Our customers' screening labs waste compound and time on pipette tips. We want a benchtop acoustic liquid handler, which moves nanolitre drops between microplates by focused sound, without touching them.

1. Volume: 40 a year. Parts cost: no more than €15,000 each.
2. Plates: SBS, 127.76 x 85.48 mm, up to 14.35 mm high and 100 g filled, with 96, 384 or 1536 wells (9, 4.5 or 2.25 mm pitch). Any source well to any target well.
3. Dose steps of 10 nL or finer, whatever the fill level.
4. Return to a taught well within 0.1 mm. A 100 mm plate move takes 3 s at most.
5. A person or a robot loads both plates upright, from the front. A power cut must not release a plate in any attitude.
6. The machine notices a missing or badly seated plate, and reads bar codes.
7. No plate may leave dripping.
8. Plate holders come off without tools, to be wiped with 70% ethanol. One spare is kept on board.
9. A live picture of the well in use and of the landed drops.
10. Bench space: 720 mm wide, 800 mm deep, 660 mm high. Mass: 75 kg at most.
11. Site: 15 to 30 °C; 230 V by a C13 cord; network, USB and HDMI leads at the rear. Water and waste bottles stand outside, on 4 mm bore tube, with a 12 mm drain hose.
12. A latching emergency stop at the front cuts motion, pumps and ultrasound power. The front hood is a separate project, and the machine must run without it.

We are an instrument maker with printers, lathes, sheet metal and welding, mills, and an assembly and test room. Regular suppliers do moulding, casting, extrusion, stamping, gears, springs, coating, circuit boards and rubber parts.

---

**What a 10 nL step asks of the sound**

A drop is about as wide as the focal spot, which is the wavelength times the f-number. At 20 MHz the wavelength in water is 1480 / 20,000,000 = 0.074 mm. A concave aluminium face of 16 mm radius focuses at 16 / (1 - 1480/6400) = 20.8 mm, and a 7.8 mm aperture makes that f/2.7. The spot is then 0.2 mm and the drop about 4 nL. The nozzle's 6 mm mouth trims the outermost rays, so I count on f/2.9 and 5 nL. At 10 MHz the spot doubles and the drop is eight times larger, far over the limit. Larger doses are counted out in drops.

The focus must follow the liquid level, so the transducer rides an upright axis with 15 mm of travel. That takes the focus from the plate's underside to 14.8 mm above it, just past the rim of a 14.35 mm plate. With 12 mm, surfaces less than 2.8 mm above the underside would be out of range. The motor stands just 3 mm above the base, so the nozzle's holder hangs 3 mm below the middle of its carriage instead.

**One fixed beam, two moving plates**

Any well to any well needs two independent X-Y movements. I could hold the source still and move the transducer, but its basin, hoses and camera would have to move with it, and the camera would need a third X-Y stage. So the beam stands still, with the camera above it on the same line, and each plate has a stage.

A 1536-well plate needs 47 x 2.25 = 106 mm by 31 x 2.25 = 70 mm. The X axes travel 300 - 10 - 66 = 224 mm, which also reaches the loading place, and the Y axes 156 - 10 - 66 = 80 mm.

The target hangs upside down over the source. Loading it that way by hand is awkward and invites dropped plates. Instead a wrist with a 30 rpm gear motor turns its holder over after loading. The gap between two 14.35 mm plates is 3.3 mm, set with shims.

**Fitting the bench**

The electronics tray is 600 mm wide. Beside the 650 mm cabinet it would need over 1200 mm, against 720. So the machine is stacked: source stage on short pillars, target stage hanging from a deck on 285 mm pillars, and electronics above the deck.

**Six axes from one set of pieces**

Linear motors would be faster, but with encoders on four plate axes they would take too much of the €15,000. I use closed-loop steppers, Tr8 screws with anti-backlash nuts, and 9 mm ball rails. Motor mount and end stop are the same on all six axes, and the carriage on five.

At 600 rpm a 2 mm lead gives 20 mm/s, or 5 s for 100 mm. The plate axes therefore have four-start screws of 8 mm lead: 80 mm/s, or 1.25 s plus ramps. The two upright axes keep the 2 mm lead, which locks itself under load.

**Holding a plate upside down**

Each holder is a C-shaped frame of milled aluminium with acetal corner pads. A side finger pushes the plate against the left pads, and two front fingers press it against a fixed jaw. All three are PEI levers on springs, so they need no power. Each front spring gives 1.9 N/mm x 3.4 mm = 6.5 N. With friction of 0.2 at both faces, the two hold 2 x 0.2 x 13 = 5.2 N, against 1 N of plate. A vacuum or solenoid grip would let go in a power cut.

At the front of its travel the frame runs its finger knobs against two fixed pegs, which open the front fingers for loading. This saves an actuator on each frame.

For cleaning, a frame slides 16 mm off two 5 mm dowels once a hinged catch is lifted. One dowel has a round hole and the other a slot, so an error in their pitch doesn't jam them. The spare lies loose on a printed dock.

**Water up, water off**

Water carries the sound to the plate. At 1 l/min it leaves the 6 mm mouth at 0.59 m/s and rises v²/2g = 18 mm. At the lowest focus it must rise 15.5 mm, which takes 0.94 l/min even without losses. A 1 l/min pump would have next to nothing in hand, so I use one of 1.5 l/min. Its bypass opens at 1 bar, because five fittings of 2.5 mm bore alone take about 5 x 0.06 = 0.3 bar.

The water falls into an acetal basin and drains by gravity. The basin's bore starts in a collar 2 mm below its underside. Without the collar, the nozzle's seal would sit in the bore's lead-in at the lowest focus. At the highest, the hose fitting stops 1 mm below it. The nozzle is PEI, so the aluminium lens isn't enclosed in a second metal. The hose fitting at its side is stainless steel, though, so the lens also relies on its anodising.

The nozzle's tip is 13 mm wide because it works inside the frame. At the outer rows it passes the jaw by 1.4 mm; a 16 mm tip would touch.

Before a plate leaves, a solenoid lifts a slotted bar to 0.5 mm under its skirt, and vacuum takes off the hanging water.

**Base and cabinet**

The base is 12 mm aluminium: 0.43 m² x 12 mm x 2700 kg/m³ = 14 kg. In steel it would weigh 40 kg and take the machine past 75 kg. Steel of 5 mm would weigh 17 kg, but have under a quarter of the stiffness. Walls and cover are 1.5 mm coated steel. The cover slides back 8 mm off four studs once two latches are open.

**How forty a year are made**

A €10,000 mould would add €250 a unit in the first year, so none of our own pieces is moulded or cast. Panels are laser cut and folded, with inside radii of one thickness at the flanges. Frames, beds and carriages are milled, with rounded inside corners. The acoustic parts are turned, with lead-ins for their seals. Dock and pump housing are printed in PA12. The basin is milled from acetal.

**Bought parts and the stop circuit**

Motors with drivers, rails, pumps, valve, camera, lens, computer and three power supplies are bought. The emergency stop opens the supply to motors, pumps, wiper and ultrasound amplifier; computer, lamp and sensors stay on. Fibre sensors find the plates. A light barrier 1.6 mm above a seated 14.35 mm source plate is broken by one that stands high.

**Order of building**

Feet, pillars and dock go on the base, then the acoustic head. The source stage follows, then the basin, which the nozzle centres before its screws are tightened, and the source holder. The deck comes as one unit with target stage, wrist and camera slide, and the electronics tray goes above it. Rear panel, walls, bulkheads, water pump, apron, vacuum pump, sensors and optics follow, then hoses, spare frame and cover.

**Check against the brief**

1. Cost: not costed; the parts list must be priced against the €15,000. Screw axes, shared pieces and the absence of tooling serve it.
2. Plates and wells: met in reach, as both stages cover 106 x 70 mm about the beam; the nozzle's clearance at the outermost column is open (see below).
3. Dose: about 5 nL by calculation, to be tested. The focus covers every fill level, from the plate's underside to just past its rim.
4. Return within 0.1 mm: to be tested. Speed: 1.25 s plus ramps, to be tested.
5. Upright loading: met by hand, as the target frame parks 3.8 mm clear of the source plate's left end; a robot's gripper has little room beside the parked target frame, so that is to be tested. Holding without power: met by calculation, 5.2 N against 1 N, but by friction alone.
6. Missing plates, a badly seated source plate and bar codes: to be tested. A badly seated target: missed, as the light barrier lies below it while it is upright. A source plate well under 14.35 mm high can also stand badly and still pass below the barrier, so that is missed too. A distance sensor above the plates' path must check each rim at several points against that plate's known height; its place has to be worked out, and its reading on clear plates tried.
7. Drips: at the end of the source's travel, the middle of the wiper's slot is 1.6 mm short of the last column of a 1536-well plate. The bar must move at least that far toward the beam, then be tested.
8. Holders without tools, spare on board: met, as catch and dowels are worked by hand. Aluminium, stainless steel, acetal and PEI withstand wiping with 70% ethanol.
9. Picture: the camera's 80 mm of travel covers both plates; image to be tested.
10. Size: met, at 654 x 720 x 594 mm over the screw heads; the 80 mm of depth left are for the plugs at the rear. Mass: about 60 kg (base 14, cabinet 15, the rest 30), to be weighed.
11. Site connections: met, with a C14 inlet and RJ45, USB and HDMI sockets at the rear, and fittings for 4 mm tube and 12 mm hose in the base. Running at 15 to 30 °C: to be tested.
12. Emergency stop: provided, and the hood must leave its button free; the cut-off is to be tested. With no hood contact, the machine also runs open, and hands can reach moving stages. At full torque a plate axis could push with up to 2π x 400 N mm / 8 mm = 314 N, and the camera's axis, with its 2 mm lead, with 1257 N. So the drivers must be set to hold every axis and the wrist to 50 N, which on 1 cm² of fingertip is the limit of IEC 61010-1, and back off when blocked. The axes need about 20 N; the force is to be measured wherever a hand can be pinched, and the controller must keep a frame at its pegs during loading.

Weak spots: at the outermost column the nozzle clears the frame by only 0.3 mm, so the tolerances must be added up, and the frame and its pads cut back if they exceed that. At its lowest focus the water must rise at least 15.5 mm, of the 18 mm that 1 l/min gives, so that flow has little in hand; what the pump delivers through the whole line is to be measured. There is no height axis, so a target over 16.5 mm high needs another frame. The target's catch must be shut before the wrist turns, but nothing senses that yet: a sensor must block the wrist.

The model that follows doesn't have the distance sensor of point 6, the catch's sensor or the wiper's new place yet. Please hold its release until all three are in, point 1 is costed, the clearance of point 2 is settled, and points 3 to 7 and 9 to 12 are tested.

design.py (build123d, millimetres) builds the pieces and their assembly, and ends with product, the parts list, where each made piece names the folder of its shop programs. Its other words: bodies: what moves as one, the first standing still; joins: how the copies of a body hold; joints: a tree, each at 0 in the pose drawn; stops: copies that meet at the end of a range; couples: gears, screws, belts and cables; followers: pushed along until they touch; springs: their two ends; cables: drawn only; order: each copy with the way it comes from, and how far; show: about six seconds of the product at work; bends: pressed aside as the other moves; yearly: how many are made in a year; spec: the ratings, loads, sizes and flows of such a product. Part 1 of 5:

FILE: design.py
"""Acoustic liquid handler for microplates, with its front hood off."""

from collections import defaultdict
from contextlib import contextmanager
from math import cos, radians, sin, sqrt, tan

from build123d import *


UP, DOWN, LEFT, RIGHT, FRONT, BACK = (0, 0, 1), (0, 0, -1), (-1, 0, 0), (1, 0, 0), (0, -1, 0), (0, 1, 0)
CUT = Mode.SUBTRACT
METRIC = {2: (0.4, 2.4, 4.5), 2.5: (0.45, 2.9, 5), 3: (0.5, 3.4, 6), 4: (0.7, 4.5, 8), 5: (0.8, 5.5, 10), 6: (1, 6.6, 11)}  # pitch, clearance, counterbore


def grid(xs, ys):
    return [(x, y) for x in xs for y in ys]


# Cabinet: y = 0 is the face of the bulkheads
WIDTH, DEPTH, FLOOR, TOP, BASE_T = 650, 470, 50, 540, 12
HALF = WIDTH / 2
STEEL_T, PANEL_T, WALL_EDGE, PANEL_EDGE, EDGE_BREAK = 1.5, 2, 18, 32, 0.3
APRON_TOP, APRON_FLANGE, APRON_BOW = 240, 44, (133.5, 20, 20)  # straight side, corner radius, slope
COVER_BOW, BOW_FLAT = (25.5, 3, 9), 4
AIR_HOLE, AIR_D = (83, 488), 84
SLOT_X, ARCH_X, ARCH_R, LEFT_LEG = (-112, -2), (-128, 90), 100, -268
UPRIGHT_T, UPRIGHT_TOP = 10, 445
BULKHEAD_SCREWS = {-1: [(-288, 434), (-260, 434), (-276, 412), (-276, 274)], 1: [(201, 434), (286, 434), (252, 412), (252, 274), (228, 246), (247, 246)]}
APRON_X, APRON_Z = 288, (80, 231)
UPRIGHT_FEET = {-1: (-297, -278), 1: (210, 290)}
WALL_X, WALL_FEET, COVER_PINS, COVER_SLIDE = 313, (40, 235, 430), (60, 410), 8
TIE_X, TIE_Y, TIE_Z, TIE_T, REAR_TIE_Z = 285, 22, 513, 4, 465
REAR_FEET = grid((-200, 0, 200), (DEPTH - 14,))
REAR_TOP, BOX_HALF, BOX_Z, BOX_BACK, BOX_FLANGE = 507, 242, (358, 478), DEPTH + 36, 18
BOX_MID, BOX_WINDOW = sum(BOX_Z) / 2, (215, 40, 10)
BOX_SCREWS = grid(range(-228, 229, 114), (BOX_Z[0] - 11, BOX_Z[1] + 11))
LATCH_X, LATCH_Z, LATCH_PIVOT, LATCH_SWING, CLAW_Z = 272, (476, 488), (6, 501), 100, 549
INLET, INLET_PITCH, FAN, FAN_PITCH = (195, BOX_MID), 40, (-70, BOX_MID), 71.5
SOCKETS = {"Network socket": (92, BOX_MID), "USB socket": (56, BOX_MID), "Monitor socket": (20, BOX_MID)}
EARTH, BOND, WALL_EARTH, COVER_EARTH, TRAY_EARTH = (150, BOX_MID), (128, BOX_MID), (314, 430), (200, 20), (270, 425)
FEET = grid((-275, 275), (-115, 390))
BADGE, BADGE_Z = (110, 32), 195
STOP_AT, STOP_TRAVEL = (262, 313), 5

# The sound beam and the camera share one upright axis
BEAM_X, BEAM_Y = -57, -48

# Lead screw axes: x runs from the motor along the bed, z stands on the bed
BED = {"X": 300, "Y": 156, "Focus": 91}
RAIL_SCREWS = {"X": (11, 91, 151, 211, 271), "Y": (11, 91, 131), "Focus": (11, 71)}
# Bed, motor length, starts of the screw and N mm: the plates move fast, and the upright axes lock themselves
DRIVES = {"X": ("X", 62, 4, 400), "Y": ("Y", 62, 4, 400), "Camera": ("Y", 62, 1, 400), "Focus": ("Focus", 40, 1, 150)}
AXIS_W, BED_T, MOUNT_T, STOP_T, CARRIAGE_TOP = 66, 12, 12, 10, 21
RAIL_Y, RAIL_H, BLOCK_TOP, SCREW_Z, SCREW_PITCH = 21, 6.5, 10, 11, 2  # MGN9H rails, Tr8 screws
AXIS_H = BED_T + CARRIAGE_TOP
NEMA, NEMA_HOLES = 42, grid((-15.5, 15.5), (SCREW_Z - 15.5, SCREW_Z + 15.5))  # NEMA 17
BLOCK_HOLES = grid((-8, 8), (-7.5, 7.5))
PAYLOAD_HOLES, PAYLOAD_HOLES_NARROW = grid((-10, 10), (-21, 21)), grid((-21, 21), (-10, 10))
MOUNT_HOLES, STOP_HOLES, FLAG_HOLES = grid((-27, 27), (-BED_T / 2,)), grid((-STOP_T / 2,), (-10, 10)), grid((20,), (25, 30))
MOUNT_CLIPS, BASE_CLIP, DECK_CLIP, ARM_CLIP, CLIP_EYE = grid((-27, 27), (20,)), (-70, 340), (-30, 402), (22, 165), (10, 0, 5.5)  # cable clips
BED_HOLES = {kind: grid((30, length - 30) if kind == "X" else (length / 2 - 21, length / 2 + 21), (-10, 10)) for kind, length in BED.items()}

# Plate frames: origin in the middle of the nest, on the top face; SBS plate 127.76 x 85.48
NEST_X, SEAT, A1_MARK = 64.2, -4.5, (-75.5, 56)
FRAME_HALF, FRAME_INNER, FRAME_FRONT, FRAME_BACK, FRAME_T, FRAME_BAR = 81, 66.6, -55.5, 64, 10, 13
PAD, PAD_R, PAD_T, PAD_SCREW, PAD_SINK, LEDGE = [(60, 24), (73.5, 24), (73.5, 36.5), (66.5, 43.5), (60, 43.5)], 4.5, 2.5, (69, 31), 1.5, -6
PADS = grid((-PAD_SCREW[0], PAD_SCREW[0]), (-PAD_SCREW[1], PAD_SCREW[1]))
LEAD_TOP, LEAD_H, LEAD_W = 2, 3.5, 2  # lead-ins of 30 degrees all round the nest
JAW_Y, JAW_HALF, JAW_RIDGE, JAW_SCREWS, JAW_EAR, TABS = 42.74, 56, 46, grid((-22, 22), (57.5,)), 5, grid((-51, 51), (48.6,))
KEEPER_HALF, KEEPER_T, KEEPER_SCREWS = 18, 2, grid((-9, 9), (54.5, 60.5))
DOWELS, DOWEL_D, DOWEL_L, DOWEL_OUT, DOWEL_HOLE, DOWEL_SEAT = grid((-75, 75), (-FRAME_T / 2,)), 5, 30, 16, 5.03, 4.98  # a frame slides on to two dowels
DOWEL_SLOT = 5.6  # the left dowel locates it, and a slot for the right one takes up the error in their pitch
# Fingers rock on a pivot midway between knob and tip: pivot, heading, arm, and the angle of the open stop
FINGERS = {"Left finger": ((-55.5, -52), 0, 20.5, 8), "Right finger": ((45.5, -52), 0, 11.5, 14), "Side finger": ((72.8, -3.5), 90, 11.5, 14)}
RIB, REACH, KNOB, FINGER_HALF = 4, 10, -10, 3.5  # from the pivot toward the plate: the frame's rib, the tip's face, the knob's end
LEFT_KNOB, KNOB_PUSH = next((x - arm, y + KNOB) for (x, y), _, arm, _ in FINGERS.values()), 2.5
FINGER_TOP, FINGER_PLAY, FINGER_BOTTOM, PIVOT_L, PIVOT_BORE = -4, 0.05, -9.9, 4, 4.05
# Wire, active coils and free length: each front finger presses a plate with 6.6 N, the side finger with 2.8 N
FINGER_SPRINGS, SPRING_D, SPRING_L, SPRING_Z = {"Jaw spring": (0.5, 12, 14.2), "Side spring": (0.4, 14, 15.5)}, 3.4, 11.5, -7

# Receivers and their catches, in the frame's coordinates
CROSS_BAR, RECEIVER_FLOOR, RECEIVER_TOP, RECEIVER_GAP, HUB_HALF, HUB_L = 18, -2, 8, 58, 21, 16
CATCH_Y, CATCH_BAR, CATCH_HALF, CATCH_ROOM, CATCH_BORE = 71, 8, 31, 6, 3.05
PRONGS, PRONG_W, HOOK_T = (1.5, 16.5), 6, 3.5
LEAF_T, LEAF_PRELOAD, LEAF_SCREWS = 0.8, 0.3, grid((64, 74), (78,))  # each leaf presses with 1.5 N on a flat, and with 10 N over a corner
CATCH_Z = RECEIVER_TOP + LEAF_PRELOAD - CATCH_BAR / 2
CATCH_LEAN = 23.7  # past upright, the prongs meet the hub

# Stages, behind the bulkheads
SOURCE, TARGET, PARKED = (-167, -13, 224), (-111, -31, 251), (94, -6, 128)  # middle of each nest
FLIP_Z, WRIST_GAP, WRIST_L, WRIST_HALF, WRIST_ARM_T, WRIST_PIN, WRIST_PIN_D, PIN_HOLE = 249, 6, 40, 13, 6, 17, 3, 2.98
HUB_END = FRAME_BACK + CROSS_BAR + HUB_L
WRIST_Y = HUB_END + WRIST_GAP
WRIST_HOLES, WRIST_MOTOR_X, WRIST_BEARINGS, WRIST_SENSOR = grid((-16, 16), (11, 27)), 16, (2, 20), (23, WRIST_Y + 5)
X_AXIS_Y, X_POSE, SOURCE_POSE, TARGET_POSE = 152, {SOURCE: 37, TARGET: 66}, 35.5, 53.5
SHIM_T = 1  # chosen from 0.5 to 1.5 at assembly: the upturned target lies level, 3.3 over the source plate
Y_MOTOR_END = X_AXIS_Y + BED["Y"] / 2
PLATE_T, BEAM_FRONT, BEAM_T, BEAM_H, LOWER_BEAM_H, BEAM_SPAN, BEAM_SCREWS = 8, 60, 10, 50, 64, (-190, 145), (-150, 105)
STAGE_TOP = SOURCE[2] - FRAME_T - 2 * AXIS_H
DECK = FLIP_Z + WRIST_HALF + WRIST_ARM_T + SHIM_T + 2 * AXIS_H
STAGE_PILLARS = [(-166, -125), (0, 25), (-195, 192), (125, 192), (125, 100)]
DECK_PILLARS = grid((-278, 278), (80, 425))
STAGE_PILLAR, DECK_PILLAR, PILLAR_THREAD = (16, STAGE_TOP - PLATE_T - FLOOR), (20, DECK - FLOOR), 12
TRAY, TRAY_T = DECK + PLATE_T + 65, 3
SHELF = TRAY + TRAY_T
TRAY_POSTS = grid((-284, 284), (110, 385)) + [(-20, 140), (-10, 420)]
TRAY_WINDOWS, WINDOW, DECK_WINDOW, DECK_WINDOW_Y = [(-52, 385), (245, 185)], (30, 35, 10), (220, 70, 20), 320  # half sizes and corner radius

# Camera
CAMERA_BED_Y, CAMERA_BED_TOP, CAMERA_POSE = 46, 487, 67
CAMERA_Z = CAMERA_BED_TOP - CAMERA_POSE
CAMERA_POST_SCREWS, HOME_SCREW = grid((BEAM_X - 12, BEAM_X + 12), (77,)), (-3, 68)
CLAMP_Z, CLAMP_H, CLAMP_W, CLAMP_T, CLAMP_SCREW_X = 409, 22, 44, 19, 17.5
CAMERA_FOOT_HOLES, CAMERA_PLATE_HOLES = grid((-10, 6), (-21, 21)), grid((-18, 14), (0,))
LENS_D, LENS_Z, LAMP_Z = 28, (333, 458), 366

# Acoustic head: the top of the nose is its origin
NOSE_TOP, NOSE_D, NOSE_L, NOSE_BORE, NOSE_SEAT, INLET_Z, NOSE_RING = 211, 20, 80, 12, -62, -48, -25
NOSE_MOUTH, NOSE_THROAT, NOSE_GROOVE, GUIDE_GROOVE, INLET_FLAT = 6, 10.2, 17.7, 9.6, 9  # 1 l/min rises 18 from the mouth, and the plate is up to 15.5 above it
NOSE_TIP, NOSE_NECK, THROAT_Z = 13, -11.5, -3  # the tip rises inside the frame, to 0.5 under the plate's skirt
GUIDE_TIP, LENS_R, APERTURE, GUIDE_RING, GUIDE_END = -5, 16, 7.8, -56, -66  # focus 21 above the lens at f/2.7, from a well's floor to its rim: at 20 MHz a spot of 0.2 and drops of 4 nl
CAP_END, CAP_THREAD, PIEZO_T = -NOSE_L - 10, 10, 0.18  # half a wave in lithium niobate
LENS_DEPTH = LENS_R - sqrt(LENS_R**2 - (APERTURE / 2) ** 2)
FOCUS_MOTOR_END, FOCUS_POSE, HOLDER_DROP, FOCUS_POST_FEET = 105, 40, 3, (-22, 22)  # the holder hangs below the middle of its carriage
BASIN_Z, BASIN_LEDGE, BASIN_FEET = STAGE_TOP + 30, 196, grid((-46,), (-25, 25))
WIPER_X, WIPER_TOP, WIPER_HALF, WIPER_L, WIPER_GUIDES, WIPER_PORT, WIPER_LIFT = -63, 207, 5, 76, (-33, 33), 16, 12
STEM_L, WIPER_SPRING, WIPER_SPRING_D, WIPER_SPRING_L, SPRING_SINK = 35, (0.6, 10, 27), 9, 23, 6
WELL_D, WELL_FLOOR, BASIN_RIGHT, BASIN_BEVEL, BASIN_BORE, BLEND = 28, 195, 33, 16, NOSE_D + 0.1, 3
BASIN, BASIN_R = [(-50, -45), (-50, 39), (BASIN_RIGHT, 39), (BASIN_RIGHT, -31), (-4, -31), (-4, -45)], 5.5
BASIN_TRAY, TRAY_FLOOR, FLOOR_T = [(-46, -41), (-46, 35), (WELL_D / 2 + 2, 35), (WELL_D / 2 + 2, -27), (-8, -27), (-8, -41)], NOSE_TOP - 5, 2
LEDGE_LEFT, LEDGE_HALF, LEDGE_R, RUN_OUT = -78, 39, 8.5, -60  # the ledge's blend runs out before the step
BASIN_FOOT = [(LEDGE_LEFT, -LEDGE_HALF), (LEDGE_LEFT, LEDGE_HALF), (BASIN_RIGHT, LEDGE_HALF), (BASIN_RIGHT, -45), (-50, -45), (-56, -LEDGE_HALF)]
SUMP_FLOOR, GUTTER_FLOOR, DRAIN, DRAIN_BORE, DRAIN_OUT = 186, 192, (-24, 22), 11, (-205, -75)  # 1.5 l/min at a head of 10
BORE_LEAD = 1.5  # depth of the 30 degree lead-ins for seal and bearings
BORE_START = BASIN_Z - 2  # a collar keeps the nose's seal in the bore at the lowest focus, and clears the barb at the highest

# The front bay
DIAL, DIAL_W, DIAL_Z, VALVE_SCREWS = (-124, -112), 46, 160, grid((-14, 14), (0,))
DIAL_RING, DIAL_TICK, DIAL_TICKS = 20, 8, 8
BRACKET_X, BRACKET_Y, BRACKET_HALF, BRACKET_T, BRACKET_FEET = -16, -162, 67, 10, (-45, 45)
REST_X, REST_Z, FORK_X, FORK_Z, FORK_HALF = 55, 234, 22.5, 203, 61.5
PEG_D, PEG_L, PEG_Z = 8, 12, [nest[2] + SPRING_Z - REST_Z for nest in (SOURCE, TARGET)]  # they meet the fingers' knobs
FORK_T, FORK_EYES = 2, grid((-52, 52), (53,))
FORK_HOLES, FORK_CLIP_HOLES, FORK_BLOCK_HOLES = grid((-12, 12), (14, 31)), grid((0,), (13, 21)), grid((-9, 9), (-22,))
POST_X, POST_Y, POST_TOP, POST_HEAD, THUMB_X = 278, -85, 228, 12, 4
BARRIER_Z = 235.5  # a light barrier from post to post: a source plate that isn't seated breaks it
PUMP, PUMP_TOP, TRAP, TRAP_SCREWS, PUMP_FEET = (200, -60), 135, (13, 13), grid((-15, 15), (-15,)), grid((-28, 28), (-47, 47))
PUMP_HALF, PUMP_END_FEET, PUMP_GROMMET = 41, grid((-22, 22), (0,)), (12, 30)
HOUSING, HOUSING_TOP, HOUSING_FEET, VACUUM_SCREWS = (110, -124), 198, grid((-47, 47), (-10,)), grid((-15, 15), (0,))
FILTER = (-8, 16)
DOCK_Z, DOCK_HALF, DOCK_HUB, DOCK_POSTS = FLOOR + 60, 76, (4, -14), grid((-26,), (-68, 68))  # about the middle of the spare frame
COUPLINGS, COUPLING_L, COUPLING_WAY = [(-245, -54, 92), (-230, -55, 100), (-222, -62, 88), (-236, -63, 80)], 24, (0.3, 1, 0)  # their front ends
BASE_BARBS, TIE_AT = grid((-240, -224), (-118, -102)), (-218, 14, 92)
SIDE_X, SIDE_Y, SIDE_FEET, SIDE_HEAD, LOOP_TOP, LOOP_FILTER = 188, (14, 118), (35, 100), (75, 105), (60, 272), (86, 156)
RAIL_AT, RAIL_PITCH = (261, 130), 28
READER_AT, READER_TILT, READER_BRACKET_HOLES, READER_HOLES = (134, 340), 42, grid((5, 13), (-12,)), [(-7, -38), (9, -62)]

# Electronics on the tray: middle and size of each bought unit
UNITS = {"Computer supply": (-199, 89, 140, 150, 86), "Drive supply": (-172, 182, 220, 32, 90), "RF supply": (215, 70, 110, 90, 50),
         "Computer": (80, 189, 140, 330, 92)}
UNIT_SCREWS = {name: [(x - w / 2 + 15, y - d / 2 + 10), (x + w / 2 - 15, y + d / 2 - 10)] for name, (x, y, w, d, h) in UNITS.items() if name != "Computer supply"}
MESH_PITCH = 9
ATX_HOLES, ATX_FEET = [(-69, 16), (-69, 80), (69, 80)], grid((-15,), (-45, 55))  # ATX pattern, 138 x 64, 6-32
CAGE, CAGE_W, CAGE_H, CAGE_FEET, CAGE_SCREWS = (80, 268), 220, 98, grid((-121, 121), (-45, 45)), grid((-43, 43), (82,))
CARDS, CARD_FRONTS = [20 + 20.3 * k for k in range(5)], (40, 190, 40, 110, 190)
RAIL_FRONT, RAIL_SPAN, RAIL_TOP, RAIL_FEET, RAIL_LIP = 355, (-14, 150), 91, grid((-4, 140), (378,)), 365
RF_AT, RF_BOARD, RF_HOLES = (-184, 384), (184, 76), [(-87, -33), (-87, 33), (87, -33), (-24, 33), (66, 6)]
REAR_BNCS, SIDE_BNCS, RF_POWER, BNC_OUT, BNC_Z = [66 - 18.5 * k for k in range(5)], (29, 10), (72, -30), 21, 7.5
BOARD_AT, BOARD, BOARD_T, BOARD_LIFT = (-199, 334), (174, 188), 1.6, 8
POWER_PORT, STOP_PORT, HOST_PORT, RF_PORTS = (2, -84), (-38, -84), (76, 45), grid((46, 60), (48,))
MOTOR_PORTS, INPUT_PORTS = grid((22,), range(-42, 73, 19)), grid((-46, -24), (30, 66)) + [(-68, 66)]
OUTPUT_PORTS = {"fan": (-24, -58), "lamp": (-46, -58), "wiper": (-24, -14), "vacuum": (-46, -14), "water": (-68, -14)}
BOARD_HOLES, BOARD_POSTS, BOARD_PLATE_Z = grid((-82, 82), (-89, 0, 89)) + grid((-5,), (-40, 40)), [(-93, -70), (-93, 70), (104, -70), (104, 5)], TRAY + TRAY_T + 60


# Features
def facing(at, way):
    return Plane(origin=at, z_dir=way).location


def on(way, level, points):
    """Places on the face at that level, with their z along way."""
    k = [abs(v) for v in way].index(1)
    return [facing((*p[:k], level, *p[k:]), way) for p in points]


def shifted(points, x, y):
    return [(x + u, y + v) for u, v in points]


def block(x0, x1, y0, y1, z0, z1, radius=0, mode=Mode.ADD):
    with BuildSketch(Plane.XY.offset(z0)) as plan:
        with Locations(((x0 + x1) / 2, (y0 + y1) / 2)):
            RectangleRounded(abs(x1 - x0), abs(y1 - y0), radius) if radius else Rectangle(abs(x1 - x0), abs(y1 - y0))
    extrude(plan.sketch, z1 - z0, mode=mode)


def prism(points, start, end, radius=0, plane=Plane.XY, mode=Mode.ADD):
    with BuildSketch(plane.offset(start)) as plan:
        Polygon(*points, align=None)
        if radius:
            fillet(plan.vertices(), radius)
    extrude(plan.sketch, end - start, dir=plane.z_dir, mode=mode)


def rods(d, places, length, mode=Mode.ADD):
    with Locations(*places):
        Cylinder(d / 2, length, align=(Align.CENTER, Align.CENTER, Align.MIN), mode=mode)


def holes(d, places, depth=15):
    rods(d, places, depth, CUT)


def cleared(size, places, depth=15, sink=0):
    holes(METRIC[size][1], places, depth)
    if sink:
        holes(METRIC[size][2], places, sink)


def tapped(size, places, depth):
    """A blind thread, drilled three pitches deeper."""
    holes(size, places, depth)
    holes(size - METRIC[size][0], places, depth + 3 * METRIC[size][0])


def turned(*profile):
    """Revolves (diameter, z) points about z."""
    with BuildSketch(Plane.XZ) as half:
        Polygon(*[(d / 2, z) for d, z in profile], align=None)
    revolve(half.sketch, Axis.Z)


def lead_in(d, place):
    """A cone of 30 degrees at the mouth of a bore."""
    with Locations(place):
        Cone(d / 2 + BORE_LEAD * tan(radians(30)), d / 2, BORE_LEAD, align=(Align.CENTER, Align.CENTER, Align.MIN), mode=CUT)


def hexagon(flats, z0, z1, mode=Mode.ADD):
    with BuildSketch(Plane.XY.offset(z0)) as plan:
        RegularPolygon(flats / 2, 6, major_radius=False)
    extrude(plan.sketch, z1 - z0, mode=mode)


def bent(points, t, plane, start, end):
    """Sheet t thick about the line through points, bent to an inside radius of t."""
    with BuildSketch(plane.offset(start)) as section:
        with BuildLine():
            FilletPolyline(*points, radius=1.5 * t)
        trace(line_width=t)
    extrude(section.sketch, end - start, dir=plane.z_dir)


def deburred(sheet, t):
    """Panels that are too large to tumble are brushed, which breaks their cut edges; the holes for screws and clinch nuts stay square."""
    cut = [face for face in sheet.faces() if 2 * face.area < t * sum(edge.length for edge in face.edges()) and (len(face.edges()) > 3 or face.area > 50 * t)]
    rims = [edge for face in cut for edge in face.edges() if len(face.edges()) > 3 or edge.is_closed]
    return chamfer([edge for edge in rims if rims.count(edge) == 1], EDGE_BREAK)


def bow(side, corner, slope, inset=0, heel=0):
    """The cabinet's bowed outline: two straight sides, round corners and a crown."""
    half, r, a = HALF - inset, corner - inset, radians(slope)
    crown = (half - r * (1 - sin(a)) - BOW_FLAT * cos(a)) / sin(a)
    with BuildSketch() as outline:
        with BuildLine():
            line = Line((-half, inset), (-half, side))
            line = JernArc(line @ 1, line % 1, r, slope - 90)
            line = PolarLine(line @ 1, BOW_FLAT, slope)
            mirror(about=Plane.YZ)
            JernArc(line @ 1, line % 1, crown, -2 * slope)
            Line((-half, inset), (half, inset))
        make_face()
        if heel:
            fillet(outline.vertices().group_by(Axis.Y)[0], heel - inset)
    return outline.sketch


def bowed_sheet(sizes, t, flange):
    with BuildSketch() as section:
        add(bow(*sizes, heel=2 * t))
        add(bow(*sizes, inset=t, heel=2 * t), mode=CUT)
        Rectangle(WIDTH - 2 * flange, 4 * t, mode=CUT)
    return section.sketch


ORIGIN = [Location()]
ACROSS = Plane(origin=(0, 0, 0), x_dir=RIGHT, z_dir=FRONT)  # x and z, counted toward the front


# Cabinet
def x_bed_screws(nest):
    return shifted(BED_HOLES["X"], nest[0] - X_POSE[nest], X_AXIS_Y)


def make_base():
    with BuildPart() as part:
        extrude(Rot(Z=180) * bow(*APRON_BOW), BASE_T, dir=DOWN)
        block(-HALF, HALF, 0, DEPTH, -BASE_T, 0)
        fillet(part.edges().filter_by(Axis.Z).group_by(Axis.Y)[-1], 2 * STEEL_T)
        chamfer(part.faces().filter_by(Axis.Z).edges(), EDGE_BREAK)
        holes(10, on(DOWN, 0, FEET))
        holes(6, on(DOWN, 0, BASE_BARBS))
        holes(16, on(DOWN, 0, [DRAIN_OUT]))  # M16x1
        holes(3, on(DOWN, 0, [BASE_CLIP]))
        holes(4, on(DOWN, 0, shifted(PUMP_FEET + PUMP_END_FEET, *PUMP) + shifted(HOUSING_FEET, *HOUSING) + DOCK_FEET))
        cleared(4, on(DOWN, 0, grid((-WALL_X, WALL_X), WALL_FEET) + REAR_FEET + shifted(VACUUM_SCREWS, *HOUSING)))
        cleared(5, on(DOWN, 0, STAGE_PILLARS + DECK_PILLARS + FOCUS_FEET + FRONT_FEET + POST_FEET + side_screws(SIDE_FEET) + upright_feet(-1) + upright_feet(1)))
    return part.part


FOCUS_FEET = shifted(grid((0,), FOCUS_POST_FEET), BED_T + BEAM_T / 2, BEAM_Y)
FRONT_FEET = shifted(grid(BRACKET_FEET, (BRACKET_T / 2,)), BRACKET_X, BRACKET_Y)
POST_FEET = grid((-POST_X, POST_X), (POST_Y,))
WALL_TIES = [(TIE_Y, TIE_Z), (DEPTH + TIE_Z - TOP, REAR_TIE_Z)]
DOCK_FEET = shifted([*DOCK_POSTS, DOCK_HUB], *PARKED[:2])


def upright_feet(side):
    return grid(UPRIGHT_FEET[side], (PANEL_T + UPRIGHT_T / 2,))


def side_screws(ys):
    return grid((SIDE_X + UPRIGHT_T / 2,), ys)


def make_wall(side):
    t = STEEL_T
    skin, edge = side * (HALF - t / 2), side * (HALF - WALL_EDGE)
    with BuildPart() as part:
        bent([(edge, t / 2), (skin, t / 2), (skin, DEPTH - t / 2), (edge, DEPTH - t / 2)], t, Plane.XY, FLOOR + 2 * t + 1, TOP - 2 * t - 1)
        bent([(edge, FLOOR + t / 2), (skin, FLOOR + t / 2), (skin, TOP - t / 2), (edge, TOP - t / 2)], t, ACROSS, -DEPTH + 2 * t + 1, -2 * t - 1)
        cleared(4, on((-side, 0, 0), side * HALF, WALL_TIES), t)
        holes(5.4, on(UP, FLOOR, grid((side * WALL_X,), WALL_FEET)) + on(DOWN, TOP, grid((side * WALL_X,), COVER_PINS)), t)
        holes(4, on(FRONT, DEPTH, [(side * WALL_EARTH[0], WALL_EARTH[1])]), t)
        if side < 0:
            holes(AIR_D, on(RIGHT, -HALF, [AIR_HOLE]), t)
    return part.part


def make_tie():
    t = TIE_T
    skin, top = HALF - STEEL_T - t / 2 - TIE_X, -PANEL_T - t / 2
    with BuildPart() as part:
        bent([(-9, top), (skin, top), (skin, TIE_Z - TOP - 9)], t, ACROSS, -10, 10)
        holes(4, on(DOWN, 0, [(0, 0)]) + on(RIGHT, skin - t, [(0, TIE_Z - TOP)]))
    return part.part


def opening(grow):
    """The camera slot and the arch in which the plates move."""
    with BuildSketch(ACROSS.offset(2)) as shape:
        with Locations((sum(ARCH_X) / 2, APRON_TOP)):
            SlotCenterToCenter(ARCH_X[1] - ARCH_X[0], 2 * (ARCH_R + grow))
        with Locations((sum(SLOT_X) / 2, TOP)):
            Rectangle(SLOT_X[1] - SLOT_X[0] + 2 * grow, TOP)
        Polygon((LEFT_LEG, 0), (ARCH_X[1] + ARCH_R, 0), (ARCH_X[1] + ARCH_R, APRON_TOP), (LEFT_LEG, APRON_TOP), align=None)
    return shape.sketch


READER = Pos(READER_AT[0], 0, READER_AT[1]) * Rot(Y=-READER_TILT)
READER_NUTS = [tuple((READER * Pos(u, 0, v)).position)[::2] for u, v in READER_BRACKET_HOLES]
RAIL_HOLES = shifted(grid((-RAIL_PITCH / 2, RAIL_PITCH / 2), (0,)), *RAIL_AT)


def make_bulkhead(side):
    t = PANEL_T
    with BuildPart() as part:
        bent([(t / 2, FLOOR), (t / 2, TOP - t / 2), (PANEL_EDGE, TOP - t / 2)], t, Plane.YZ, *sorted((BEAM_X, side * (HALF - WALL_EDGE - 0.5))))
        extrude(opening(0), 2 * PANEL_EDGE, dir=BACK, mode=CUT)
        cleared(4, on(BACK, 0, BULKHEAD_SCREWS[side] + grid((side * APRON_X,), APRON_Z)) + on(DOWN, TOP, [(side * TIE_X, TIE_Y)]), t)
        if side > 0:
            cleared(4, on(BACK, 0, RAIL_HOLES))
            holes(22.3, on(BACK, 0, [STOP_AT]))  # IEC 60947-5-1 panel hole
            holes(4.2, on(BACK, 0, READER_NUTS))
    return part.part


def make_edging(side):
    with BuildPart() as part:
        extrude(opening(3) - opening(-1), 6, dir=BACK)
        block(BEAM_X, -HALF if side < 0 else 116, -1, PANEL_T + 1, APRON_TOP + 1, TOP - 5, mode=Mode.INTERSECT)
        extrude(Pos(Y=2) * (opening(4) - opening(0)), PANEL_T, dir=BACK, mode=CUT)
    return part.part


def make_upright(side):
    outline = {-1: [(-305, FLOOR), (-270, FLOOR), (-270, 260), (-250, 280), (-250, UPRIGHT_TOP), (-305, UPRIGHT_TOP)],
               1: [(194, FLOOR), (305, FLOOR), (305, UPRIGHT_TOP), (194, UPRIGHT_TOP)]}[side]
    with BuildPart() as part:
        prism(outline, -PANEL_T - UPRIGHT_T, -PANEL_T, plane=ACROSS)
        holes(4, on(BACK, 0, BULKHEAD_SCREWS[side] + grid((side * APRON_X,), APRON_Z) + (RAIL_HOLES if side > 0 else [])))
        tapped(5, on(UP, FLOOR, upright_feet(side)), 10)
        if side > 0:
            holes(48, on(BACK, 0, [STOP_AT]))
    return part.part


SIDE_CLIPS = [(LOOP_TOP[0], LOOP_TOP[1] - CLIP_EYE[0]), (LOOP_FILTER[0] - CLIP_EYE[0], LOOP_FILTER[1])]


def make_side_plate():
    """Closes the right end of the arch, and carries the deck."""
    with BuildPart() as part:
        block(SIDE_X, SIDE_X + UPRIGHT_T, *SIDE_Y, FLOOR, DECK)
        tapped(5, on(UP, FLOOR, side_screws(SIDE_FEET)) + on(DOWN, DECK, side_screws(SIDE_HEAD)), 10)
        holes(3, on(RIGHT, SIDE_X, SIDE_CLIPS))
    return part.part


INLET_HOLES = shifted(grid((-INLET_PITCH / 2, INLET_PITCH / 2), (0,)), *INLET)
FAN_HOLES = shifted(grid(*[(-FAN_PITCH / 2, FAN_PITCH / 2)] * 2), *FAN)
LATCH_HOLES = grid((-LATCH_X, LATCH_X), LATCH_Z)


def make_rear_panel():
    t, half, (w, h, r) = PANEL_T, HALF - WALL_EDGE - 0.5, BOX_WINDOW
    with BuildPart() as part:
        bent([(DEPTH - t / 2, REAR_TOP), (DEPTH - t / 2, FLOOR + t / 2), (DEPTH - 22, FLOOR + t / 2)], t, Plane.YZ, -half, half)
        holes(5.4, on(UP, FLOOR, REAR_FEET), t)
        cleared(4, on(FRONT, DEPTH, grid((-TIE_X, TIE_X), (REAR_TIE_Z,))), t)
        holes(4.2, on(FRONT, DEPTH, LATCH_HOLES + BOX_SCREWS), t)
        with BuildSketch(ACROSS.offset(-DEPTH)), Locations((0, BOX_MID)):
            RectangleRounded(2 * w, 2 * h, r)
        extrude(amount=t, mode=CUT)
    return part.part


def make_rear_box():
    """Stands out behind the rear panel, and holds fan, mains inlet and sockets."""
    t, (low, top), gap = PANEL_T, BOX_Z, 2 * PANEL_T + 1
    near, far, end = DEPTH + t / 2, BOX_BACK - t / 2, BOX_HALF - t / 2
    with BuildPart() as part:
        bent([(near, top + BOX_FLANGE), (near, top - t / 2), (far, top - t / 2), (far, low + t / 2), (near, low + t / 2), (near, low - BOX_FLANGE)], t, Plane.YZ, gap - BOX_HALF, BOX_HALF - gap)
        bent([(-end, DEPTH), (-end, far), (end, far), (end, DEPTH)], t, Plane.XY, low + gap, top - gap)
        for z in (low, top - t):  # top and bottom lap over the ends
            block(-BOX_HALF, BOX_HALF, DEPTH + gap, BOX_BACK - gap, z, z + t)
        for x in (-BOX_HALF, BOX_HALF - t):
            block(x, x + t, DEPTH, BOX_BACK - gap, low + t + 0.5, top - t - 0.5)
        cleared(3, on(BACK, DEPTH, BOX_SCREWS), t)
        holes(22.3, on(FRONT, BOX_BACK, SOCKETS.values()), t)
        cleared(4, on(FRONT, BOX_BACK, FAN_HOLES), t)
        holes(4.2, on(FRONT, BOX_BACK, INLET_HOLES), t)
        holes(4, on(FRONT, BOX_BACK, [EARTH, BOND]), t)
        with BuildSketch(ACROSS.offset(-BOX_BACK)):  # fan grille and C14 inlet
            with Locations(FAN), GridLocations(8, 0, 8, 1):
                SlotOverall(60, 5, rotation=90)
            with Locations(INLET):
                RectangleRounded(28, 48, 2)
        extrude(amount=t, mode=CUT)
    return part.part


def make_cover():
    with BuildPart() as part:
        extrude(ACROSS.offset(-STEEL_T) * bowed_sheet(COVER_BOW, STEEL_T, WALL_EDGE), DEPTH - 2 * STEEL_T, dir=BACK)
        with BuildSketch(), Locations(grid((-WALL_X, WALL_X), COVER_PINS)):  # keyholes
            with Locations((0, -COVER_SLIDE / 2)):
                SlotCenterToCenter(COVER_SLIDE, 3.5, rotation=90)
            with Locations((0, -COVER_SLIDE)):
                Circle(3.25)
        extrude(amount=STEEL_T, mode=CUT)
    return part.part


def make_cover_lip(latched):
    with BuildPart() as part:
        extrude(ACROSS * bow(*COVER_BOW, heel=2 * STEEL_T), STEEL_T, dir=BACK)
        if latched:
            block(WALL_EDGE + 1 - HALF, HALF - WALL_EDGE - 1, 0, STEEL_T, REAR_TOP + 0.5 - TOP, 0)  # it reaches down to the rear panel
            holes(4, on(BACK, 0, [COVER_EARTH]))
            for x in (-LATCH_X, LATCH_X):
                block(x - 6, x + 6, 0, STEEL_T, CLAW_Z - TOP, CLAW_Z - TOP + 4, mode=CUT)
    return part.part


def make_apron():
    with BuildPart() as part:
        extrude(Rot(Z=180) * bowed_sheet(APRON_BOW, PANEL_T, APRON_FLANGE), APRON_TOP - FLOOR, dir=UP)
        cleared(4, on(FRONT, 0, grid((-APRON_X, APRON_X), [z - FLOOR for z in APRON_Z])), PANEL_T)
    return part.part


def make_badge():
    with BuildPart() as part:
        with BuildSketch(ACROSS):
            Ellipse(BADGE[0] / 2, BADGE[1] / 2)
        extrude(amount=bow(*APRON_BOW).bounding_box().max.Y + 1.5)
        extrude(Rot(Z=180) * bow(*APRON_BOW), BADGE[1], both=True, mode=CUT)
    return part.part


# Structure
def make_pillar(d, length):
    with BuildPart() as part:
        turned((0, 0), (d - 1, 0), (d, 0.5), (d, length - 0.5), (d - 1, length), (0, length))
        tapped(5, on(UP, 0, [(0, 0)]) + on(DOWN, length, [(0, 0)]), PILLAR_THREAD)
    return part.part


BEAM_HOLES = grid(BEAM_SCREWS, (BEAM_FRONT + BEAM_T / 2,))
BASIN_POSTS = shifted(BASIN_FEET, BEAM_X, BEAM_Y)


def make_stage_plate():
    with BuildPart() as part:
        prism([(-178, -143), (-97, -143), (-97, -6), (22, -6), (22, 58), (145, 58), (145, 204), (-212, 204), (-212, 90), (-178, 90)], -PLATE_T, 0, 6)
        block(-154, -134, -84, 30, -PLATE_T, 0, 6, CUT)
        cleared(5, on(DOWN, 0, STAGE_PILLARS + BEAM_HOLES))
        cleared(4, on(DOWN, 0, shifted(VALVE_SCREWS, *DIAL) + BASIN_POSTS))
        holes(4, on(DOWN, 0, x_bed_screws(SOURCE)))
        holes(12, on(DOWN, 0, [(BEAM_X + WIPER_X, BEAM_Y)]))  # M12x1 for the solenoid, which the plate cools
    return part.part


def make_deck():
    w, d, r = DECK_WINDOW
    with BuildPart() as part:
        block(-292, 292, BEAM_FRONT, 440, 0, PLATE_T, 6)
        block(-w, w, DECK_WINDOW_Y - d, DECK_WINDOW_Y + d, 0, PLATE_T, r, CUT)
        cleared(5, on(UP, 0, DECK_PILLARS + BEAM_HOLES + CAMERA_POST_SCREWS + side_screws(SIDE_HEAD)))
        holes(4, on(UP, 0, x_bed_screws(TARGET) + TRAY_POSTS))
        holes(3, on(UP, 0, [HOME_SCREW, DECK_CLIP]))
    return part.part


def make_beam(height):
    with BuildPart() as part:
        block(*BEAM_SPAN, -BEAM_T / 2, BEAM_T / 2, 0, height)
        tapped(5, on(UP, 0, grid(BEAM_SCREWS, (0,))), 10)
    return part.part


# Lead screw axes
def make_bed(kind):
    with BuildPart() as part:
        block(0, BED[kind], -AXIS_W / 2, AXIS_W / 2, -BED_T, 0)
        holes(3, on(DOWN, 0, grid(RAIL_SCREWS[kind], (-RAIL_Y, RAIL_Y)) + shifted(STOP_HOLES, BED[kind], 0)))
        cleared(4, on(DOWN, 0, BED_HOLES[kind]), sink=4)
        tapped(4, on(RIGHT, 0, MOUNT_HOLES), 10)
    return part.part


def make_motor_mount():
    """Stands on its motor face; y is the axis's z."""
    with BuildPart() as part:
        block(-AXIS_W / 2, AXIS_W / 2, -BED_T, SCREW_Z + NEMA / 2, 0, MOUNT_T)
        holes(22.1, on(UP, 0, [(0, SCREW_Z)]))
        cleared(3, on(DOWN, MOUNT_T, NEMA_HOLES), sink=6)
        cleared(4, on(DOWN, MOUNT_T, MOUNT_HOLES))
        holes(3, on(DOWN, MOUNT_T, MOUNT_CLIPS))
    return part.part


def make_carriage(camera=False):
    half = AXIS_W / 2
    with BuildPart() as part:
        block(-half, half, -half, half, BLOCK_TOP, CARRIAGE_TOP)
        block(-half, half, -10, 10, 1, BLOCK_TOP)
        cleared(3, on(DOWN, CARRIAGE_TOP, shifted(BLOCK_HOLES, 0, RAIL_Y) + shifted(BLOCK_HOLES, 0, -RAIL_Y)), sink=3.5)
        if camera:
            block(-half - 9, -19, 13, half + 9, 0, CARRIAGE_TOP, 3.5, CUT)
            block(-half - 9, -25, -half - 9, -13, 0, CARRIAGE_TOP, 3.5, CUT)
            holes(4, on(DOWN, CARRIAGE_TOP, CAMERA_FOOT_HOLES))
            holes(2.5, on(DOWN, CARRIAGE_TOP, FLAG_HOLES))
        else:
            holes(4, on(DOWN, CARRIAGE_TOP, PAYLOAD_HOLES))
            tapped(4, on(DOWN, CARRIAGE_TOP, PAYLOAD_HOLES_NARROW), 7.5)
        holes(11, on(RIGHT, -half, [(0, SCREW_Z)]), AXIS_W)
        holes(12, on(RIGHT, -half, [(0, SCREW_Z)]), 14)  # M12x1 for the nut
    return part.part


def make_end_stop():
    with BuildPart() as part:
        block(-STOP_T, 0, -15, 15, 0, 18)
        cleared(3, on(DOWN, 18, STOP_HOLES), 18, 3.5)
        holes(8.3, on(LEFT, 0, [(0, SCREW_Z)]))
    return part.part


# Plate frames
def pivot(finger):
    at, heading, *_ = FINGERS[finger]
    return Pos(at) * Rot(Z=heading)


def pad_outline(hand):
    with BuildSketch() as outline:
        Polygon(*[(x, hand * y) for x, y in PAD[::hand]], align=None)
        fillet(outline.vertices(), PAD_R)
    return outline.sketch


def make_frame():
    inner = FRAME_BACK - FRAME_BAR
    (_, front), _, _, _ = FINGERS["Left finger"]
    (x, y), _, arm, _ = FINGERS["Side finger"]
    tip = y + arm
    with BuildPart() as part:
        block(-FRAME_HALF, FRAME_HALF, FRAME_FRONT, FRAME_BACK, -FRAME_T, 0, 2)
        block(-FRAME_INNER, FRAME_INNER, -46, inner, LEDGE, 0, 3.5, CUT)
        with BuildSketch(Plane.XY.offset(SEAT - PAD_T)):
            offset(pad_outline(1), 0.1)
            mirror(about=Plane.XZ)
            mirror(about=Plane.YZ)
        extrude(amount=FRAME_T, dir=UP, mode=CUT)
        block(-60, 60, -46, inner, -FRAME_T, 0, 3.5, CUT)
        block(-FRAME_INNER, FRAME_INNER, -16, 20, -FRAME_T, 0, 3.5, CUT)
        block(-39, 31, FRAME_FRONT, 0, -FRAME_T, 0, mode=CUT)
        block(-FRAME_HALF, FRAME_HALF, FRAME_FRONT, front + RIB, -FRAME_T, FINGER_TOP, mode=CUT)
        block(52, 63, front, -38, -FRAME_T, FINGER_TOP, 2, CUT)  # room for the right finger's tip
        block(52, 63, front + RIB - 0.6, -38, FINGER_TOP, 0, 2, CUT)
        block(x - RIB, FRAME_HALF + 2, y - arm - 4.5, tip, -FRAME_T, FINGER_TOP, 2, CUT)  # room for the side finger and its tip
        block(60, FRAME_HALF, tip - 4, tip + 7, -FRAME_T, FINGER_TOP, mode=CUT)
        block(60, 70, tip - 4, tip + 7, FINGER_TOP, 0, 2, CUT)
        holes(3, on(DOWN, 0, [at for at, *_ in FINGERS.values()]))
        holes(4.5, on(DOWN, 0, [A1_MARK]), 0.5)  # well A1 goes to this corner
        cleared(2.5, on(UP, -FRAME_T, PADS), sink=PAD_SINK)
        for x, _ in JAW_SCREWS:  # room for the jaw's ears
            block(x - 5.2, x + 5.2, inner, FRAME_BACK, -FRAME_T, JAW_EAR - FRAME_T, mode=CUT)
        cleared(3, on(DOWN, 0, JAW_SCREWS), sink=2)
        tapped(2.5, on(DOWN, 0, KEEPER_SCREWS), 5)
        holes(DOWEL_HOLE, on(FRONT, FRAME_BACK, DOWELS[:1]), DOWEL_OUT + 1)
        with BuildSketch(Plane.XZ.offset(-FRAME_BACK)):
            with Locations(DOWELS[1]):
                SlotOverall(DOWEL_SLOT, DOWEL_HOLE)
        extrude(amount=DOWEL_OUT + 1, dir=FRONT, mode=CUT)
    return part.part


def make_pad(hand):
    """A corner of the plate stands on its step; the walls of the left pair are the plate's datum."""
    with BuildPart() as part:
        extrude(Pos(Z=SEAT - PAD_T) * pad_outline(hand), LEAD_TOP - SEAT + PAD_T, dir=UP)
        prism([(0, SEAT), (NEST_X, SEAT), (NEST_X, LEAD_TOP - LEAD_H), (NEST_X + LEAD_W, LEAD_TOP), (0, LEAD_TOP)], -50, 50, plane=ACROSS, mode=CUT)
        tapped(2.5, [Pos(PAD_SCREW[0], hand * PAD_SCREW[1], SEAT - PAD_T)], 5.3)
    return part.part


def make_jaw():
    """The fixed datum at the back of the nest."""
    back = FRAME_BACK - FRAME_BAR
    with BuildPart() as part:
        prism([(JAW_Y, -FRAME_T), (back, -FRAME_T), (back, 0), (JAW_RIDGE, 0), (JAW_RIDGE, LEAD_TOP), (JAW_Y + LEAD_W, LEAD_TOP), (JAW_Y, LEAD_TOP - LEAD_H)], -JAW_HALF, JAW_HALF, plane=Plane.YZ)
        for x, _ in JAW_SCREWS:
            block(x - 5, x + 5, back, FRAME_BACK - 1, -FRAME_T, JAW_EAR - FRAME_T)
        holes(3, on(DOWN, 0, JAW_SCREWS))
        holes(2.5, on(DOWN, 0, TABS))
    return part.part


def make_keeper():
    """The catch hooks over its front edge."""
    with BuildPart() as part:
        block(-KEEPER_HALF, KEEPER_HALF, FRAME_BACK - FRAME_BAR, FRAME_BACK, 0, KEEPER_T, 1)
        cleared(2.5, on(UP, 0, KEEPER_SCREWS))
    return part.part


def make_tab():
    """Lies on the frame behind the lead-in, and steadies the jaw's end."""
    with BuildPart() as part:
        block(-5, 5, -2.5, 14, 0, 1, 3)
        cleared(2.5, on(UP, 0, [(0, 0)]))
    return part.part


def make_finger(name):
    """Turns about z. Its tip presses the plate's flange, and draws back when the knob is pushed; its back meets the frame's rib at both ends of the swing."""
    *_, arm, angle = FINGERS[name]
    top, tip, a = FINGER_TOP - FINGER_PLAY, REACH - LEAD_W - 0.8, radians(angle)
    heel = (RIB - (arm + 3) * sin(a)) / cos(a)
    with BuildPart() as part:
        prism([(-arm - 3, KNOB + 3), (-arm + 3, KNOB + 3), (-arm + 3, -FINGER_HALF), (arm + 2, -FINGER_HALF), (arm + 2, REACH), (arm - 2, REACH), (arm - 2, RIB),
               (arm - 6, RIB), (0, FINGER_HALF), (-arm - 3, heel)], FINGER_BOTTOM, top)
        rods(6, [Pos(-arm, KNOB + 3, FINGER_BOTTOM)], top - FINGER_BOTTOM)
        prism([(tip, top), (REACH, top), (REACH, LEAD_TOP - LEAD_H), (REACH - LEAD_W, LEAD_TOP), (tip, LEAD_TOP)], arm - 2, arm + 2, plane=Plane.YZ)
        block(-3.5, 3.5, -RIB, RIB, FINGER_BOTTOM, FINGER_TOP - PIVOT_L + FINGER_PLAY, mode=CUT)
        holes(PIVOT_BORE, [Pos(Z=FINGER_BOTTOM)])
        holes(SPRING_D + 0.2, on(FRONT, RIB, [(-arm, SPRING_Z)]), SPRING_L)
    return part.part


def receiver(bottom, tail_half, tail_end):
    """Takes a frame on two dowels in its front face, and the catch between its end blocks."""
    back = FRAME_BACK + CROSS_BAR
    with BuildSketch(Plane.XY.offset(bottom)) as plan:
        Polygon((0, FRAME_BACK), (FRAME_HALF, FRAME_BACK), (FRAME_HALF, back), (tail_half, back), (tail_half, tail_end), (0, tail_end), align=None)
        fillet(plan.vertices().sort_by_distance((tail_half, back, 0))[0], 8.5)
        mirror(about=Plane.YZ)
    extrude(plan.sketch, RECEIVER_FLOOR - bottom, dir=UP)
    block(-HUB_HALF, HUB_HALF, CATCH_Y + CATCH_ROOM, HUB_END, bottom, RECEIVER_TOP)
    for side in (-1, 1):
        block(side * RECEIVER_GAP, side * FRAME_HALF, FRAME_BACK, back, bottom, RECEIVER_TOP)
        tapped(3, on(DOWN, RECEIVER_TOP, [(side * x, y) for x, y in LEAF_SCREWS]), 6)
        holes(PIN_HOLE, on((-side, 0, 0), side * FRAME_HALF, [(CATCH_Y, CATCH_Z)]), FRAME_HALF - RECEIVER_GAP)
    holes(DOWEL_SEAT, on(BACK, FRAME_BACK, DOWELS), CROSS_BAR)

def make_catch():
    """Shut, with its hinge on x. The hooks lie below the hinge, so they draw the frame home as they come down; two leaves on the square bar keep it shut or upright."""
    half, hook, under = CATCH_BAR / 2, FRAME_BACK - FRAME_BAR - CATCH_Y, KEEPER_T - CATCH_Z
    with BuildPart() as part:
        Box(2 * CATCH_HALF, CATCH_BAR, CATCH_BAR)
        Box(2 * RECEIVER_GAP - 0.2, CATCH_BAR - 2, CATCH_BAR - 2)
        for x in PRONGS:
            prism([(0, under), (0, half), (hook - HOOK_T, half), (hook - HOOK_T, -half), (hook, -half), (hook, under)], x - PRONG_W / 2, x + PRONG_W / 2, plane=Plane.YZ)
        for side in (-1, 1):
            holes(CATCH_BORE, on((-side, 0, 0), side * RECEIVER_GAP, [(0, 0)]), 8)
    return part.part


def make_catch_spring():
    """Its tip lies on the catch's bar."""
    with BuildPart() as part:
        prism([(22, 67), (30, 67), (30, 77), (RECEIVER_GAP, 77), (RECEIVER_GAP + 2, 74), (79, 74), (79, 82), (RECEIVER_GAP, 82), (RECEIVER_GAP - 4, 85), (22, 85)], -LEAF_T / 2, LEAF_T / 2, 1.5)
        cleared(3, on(UP, -LEAF_T, LEAF_SCREWS))
    return part.part


def arm_holes(nest, pose):
    return shifted([p[::-1] for p in PAYLOAD_HOLES], 0, Y_MOTOR_END - pose - nest[1])


def make_source_arm():
    with BuildPart() as part:
        receiver(-FRAME_T, 28, Y_MOTOR_END - SOURCE_POSE - SOURCE[1] + 20)
        fillet(part.edges().filter_by(Axis.Z).group_by(Axis.Y)[-1], 9)
        cleared(4, on(DOWN, RECEIVER_FLOOR, arm_holes(SOURCE, SOURCE_POSE)))
    return part.part


# The wrist turns the target frame over
FLIP = FLIP_Z - TARGET[2]
BEARING_SEAT, SHAFT_SEAT, BEARING_W = 19, 10.005, 5  # H7 and k5, for bearings 6800
BEARING_GAP = WRIST_BEARINGS[1] - WRIST_BEARINGS[0] - BEARING_W
SPACERS = {"Wrist spacer": (10.1, 12.5, WRIST_GAP + WRIST_BEARINGS[0]), "Shaft spacer": (10.1, 12.5, BEARING_GAP), "Bearing spacer": (16, 18.9, BEARING_GAP), "Bearing collar": (16, 18.9, 6)}
SHOULDER = WRIST_BEARINGS[1] + BEARING_W
SHAFT_FLAT, SHAFT_NOSE, SHAFT_FLAT_L = 4.3, -WRIST_GAP - HUB_L, 13


def make_wrist_bar():
    with BuildPart() as part:
        receiver(FLIP - 10, HUB_HALF, HUB_END)
        holes(10, on(FRONT, HUB_END, [(0, FLIP)]), HUB_L + 0.5)
        holes(4, on(DOWN, RECEIVER_TOP, [(0, HUB_END - HUB_L / 2)]), 10)
        holes(PIN_HOLE, on(FRONT, HUB_END, [(WRIST_PIN, FLIP)]), 6)
    return part.part


def make_wrist_block():
    """Stands on its front face: z runs back along the shaft, and y down."""
    with BuildPart() as part:
        block(-22, 22, -WRIST_HALF, WRIST_HALF, 0, WRIST_L)
        holes(16, ORIGIN, WRIST_L)
        holes(BEARING_SEAT, [Pos(Z=WRIST_BEARINGS[0])], WRIST_L)
        lead_in(BEARING_SEAT, facing((0, 0, WRIST_L), DOWN))
        holes(3, on(FRONT, WRIST_HALF, [(0, SHOULDER + 3)]), 8)
        holes(PIN_HOLE, on(UP, 0, grid((-WRIST_PIN, WRIST_PIN), (WRIST_PIN_D,))), 6)
        tapped(3, on(DOWN, WRIST_L, grid((-WRIST_MOTOR_X, WRIST_MOTOR_X), (0,))), 7)
        tapped(3, on(BACK, -WRIST_HALF, WRIST_HOLES), 8)
        holes(5, on(FRONT, WRIST_HALF, [(0, WRIST_L - 6)]), 8)
    return part.part


def make_wrist_shaft():
    nose, end = SHAFT_NOSE, WRIST_L - 1
    with BuildPart() as part:
        turned((0, nose), (9, nose), (9.98, nose + 0.5), (9.98, -0.5), (SHAFT_SEAT, 0), (SHAFT_SEAT, SHOULDER), (12.5, SHOULDER), (12.5, end), (0, end))
        holes(4, on(DOWN, end, [(0, 0)]), 11)
        holes(4, on(FRONT, 7, [(0, WRIST_L - 6)]), 14)
        block(-6, 6, -6, -SHAFT_FLAT, nose, nose + SHAFT_FLAT_L, mode=CUT)
    return part.part


def make_spacer(bore, d, length):
    with BuildPart() as part:
        turned((bore, 0), (d, 0), (d, length), (bore, length))
    return part.part


def make_wrist_arm():
    with BuildPart() as part:
        block(-28, 28, WRIST_Y, Y_MOTOR_END - TARGET_POSE - TARGET[1] + 20, 0, WRIST_ARM_T, 3)
        cleared(3, on(DOWN, WRIST_ARM_T, shifted(WRIST_HOLES, 0, WRIST_Y)))
        cleared(4, on(DOWN, WRIST_ARM_T, arm_holes(TARGET, TARGET_POSE)))
        holes(3, on(UP, 0, [WRIST_SENSOR, ARM_CLIP]))
    return part.part


def make_shim():
    with BuildPart() as part:
        block(-17, 17, -6, 6, 0, SHIM_T, 2)
        cleared(4, on(UP, 0, [(x, 0) for x, _ in PAYLOAD_HOLES[::2]]))
    return part.part


# Camera
CAMERA_FACE, DECK_TOP = CAMERA_BED_Y - CARRIAGE_TOP, DECK + PLATE_T
CAMERA_REACH = CAMERA_FACE - BEAM_Y - CLAMP_T - PLATE_T


def make_camera_post():
    with BuildPart() as part:
        block(-20, 20, CAMERA_BED_Y + BED_T, 84, 0, 104)
        holes(4, on(BACK, CAMERA_BED_Y + BED_T, [(y, CAMERA_BED_TOP - x - DECK_TOP) for x, y in BED_HOLES["Y"]]), 30)
        tapped(5, on(UP, 0, shifted(CAMERA_POST_SCREWS, -BEAM_X, 0)), 10)
    return part.part


def make_camera_block():
    """Its foot lies on the carriage: x runs down, z toward the lens."""
    with BuildPart() as part:
        block(-26, 22, -8, 8, 0, CAMERA_REACH)
        block(-17, 13, -28, 28, 0, 6)
        holes(14, on(BACK, -8, grid((-2,), (17, 35))), 16)
        cleared(4, on(UP, 0, CAMERA_FOOT_HOLES))
        tapped(4, on(DOWN, CAMERA_REACH, CAMERA_PLATE_HOLES), 10)
    return part.part


def make_camera_plate():
    """Stands behind the lens, and carries its clamp."""
    with BuildPart() as part:
        block(-42, CAMERA_Z - CLAMP_Z + CLAMP_H / 2, -CLAMP_W / 2, CLAMP_W / 2, 0, PLATE_T)
        block(-42, -33, -CLAMP_W / 2, CLAMP_W / 2, PLATE_T - 3, PLATE_T, mode=CUT)
        cleared(4, on(DOWN, PLATE_T, CAMERA_PLATE_HOLES), sink=4.5)
        holes(3, on(UP, 0, grid((CAMERA_Z - CLAMP_Z,), (-CLAMP_SCREW_X, CLAMP_SCREW_X))))
    return part.part


def make_clamp(cap):
    """One half of the lens clamp; a gap of 1 stays between the halves."""
    half = CLAMP_W / 2
    with BuildPart() as part:
        block(-half, half, 0.5, CLAMP_T, -CLAMP_H / 2, CLAMP_H / 2)
        if cap:
            chamfer(part.edges().filter_by(Axis.Z).group_by(Axis.Y)[-1], 7)
        holes(LENS_D, [Pos(Z=-CLAMP_H / 2)], CLAMP_H)
        cleared(3, on(FRONT, CLAMP_T, grid((-CLAMP_SCREW_X, CLAMP_SCREW_X), (0,))), CLAMP_T, 10 * cap)
    return part.part


def make_flag():
    with BuildPart() as part:
        block(14, 26, 22.3, 58, 0, 1, 1)
        cleared(2.5, on(UP, 0, FLAG_HOLES))
    return part.part
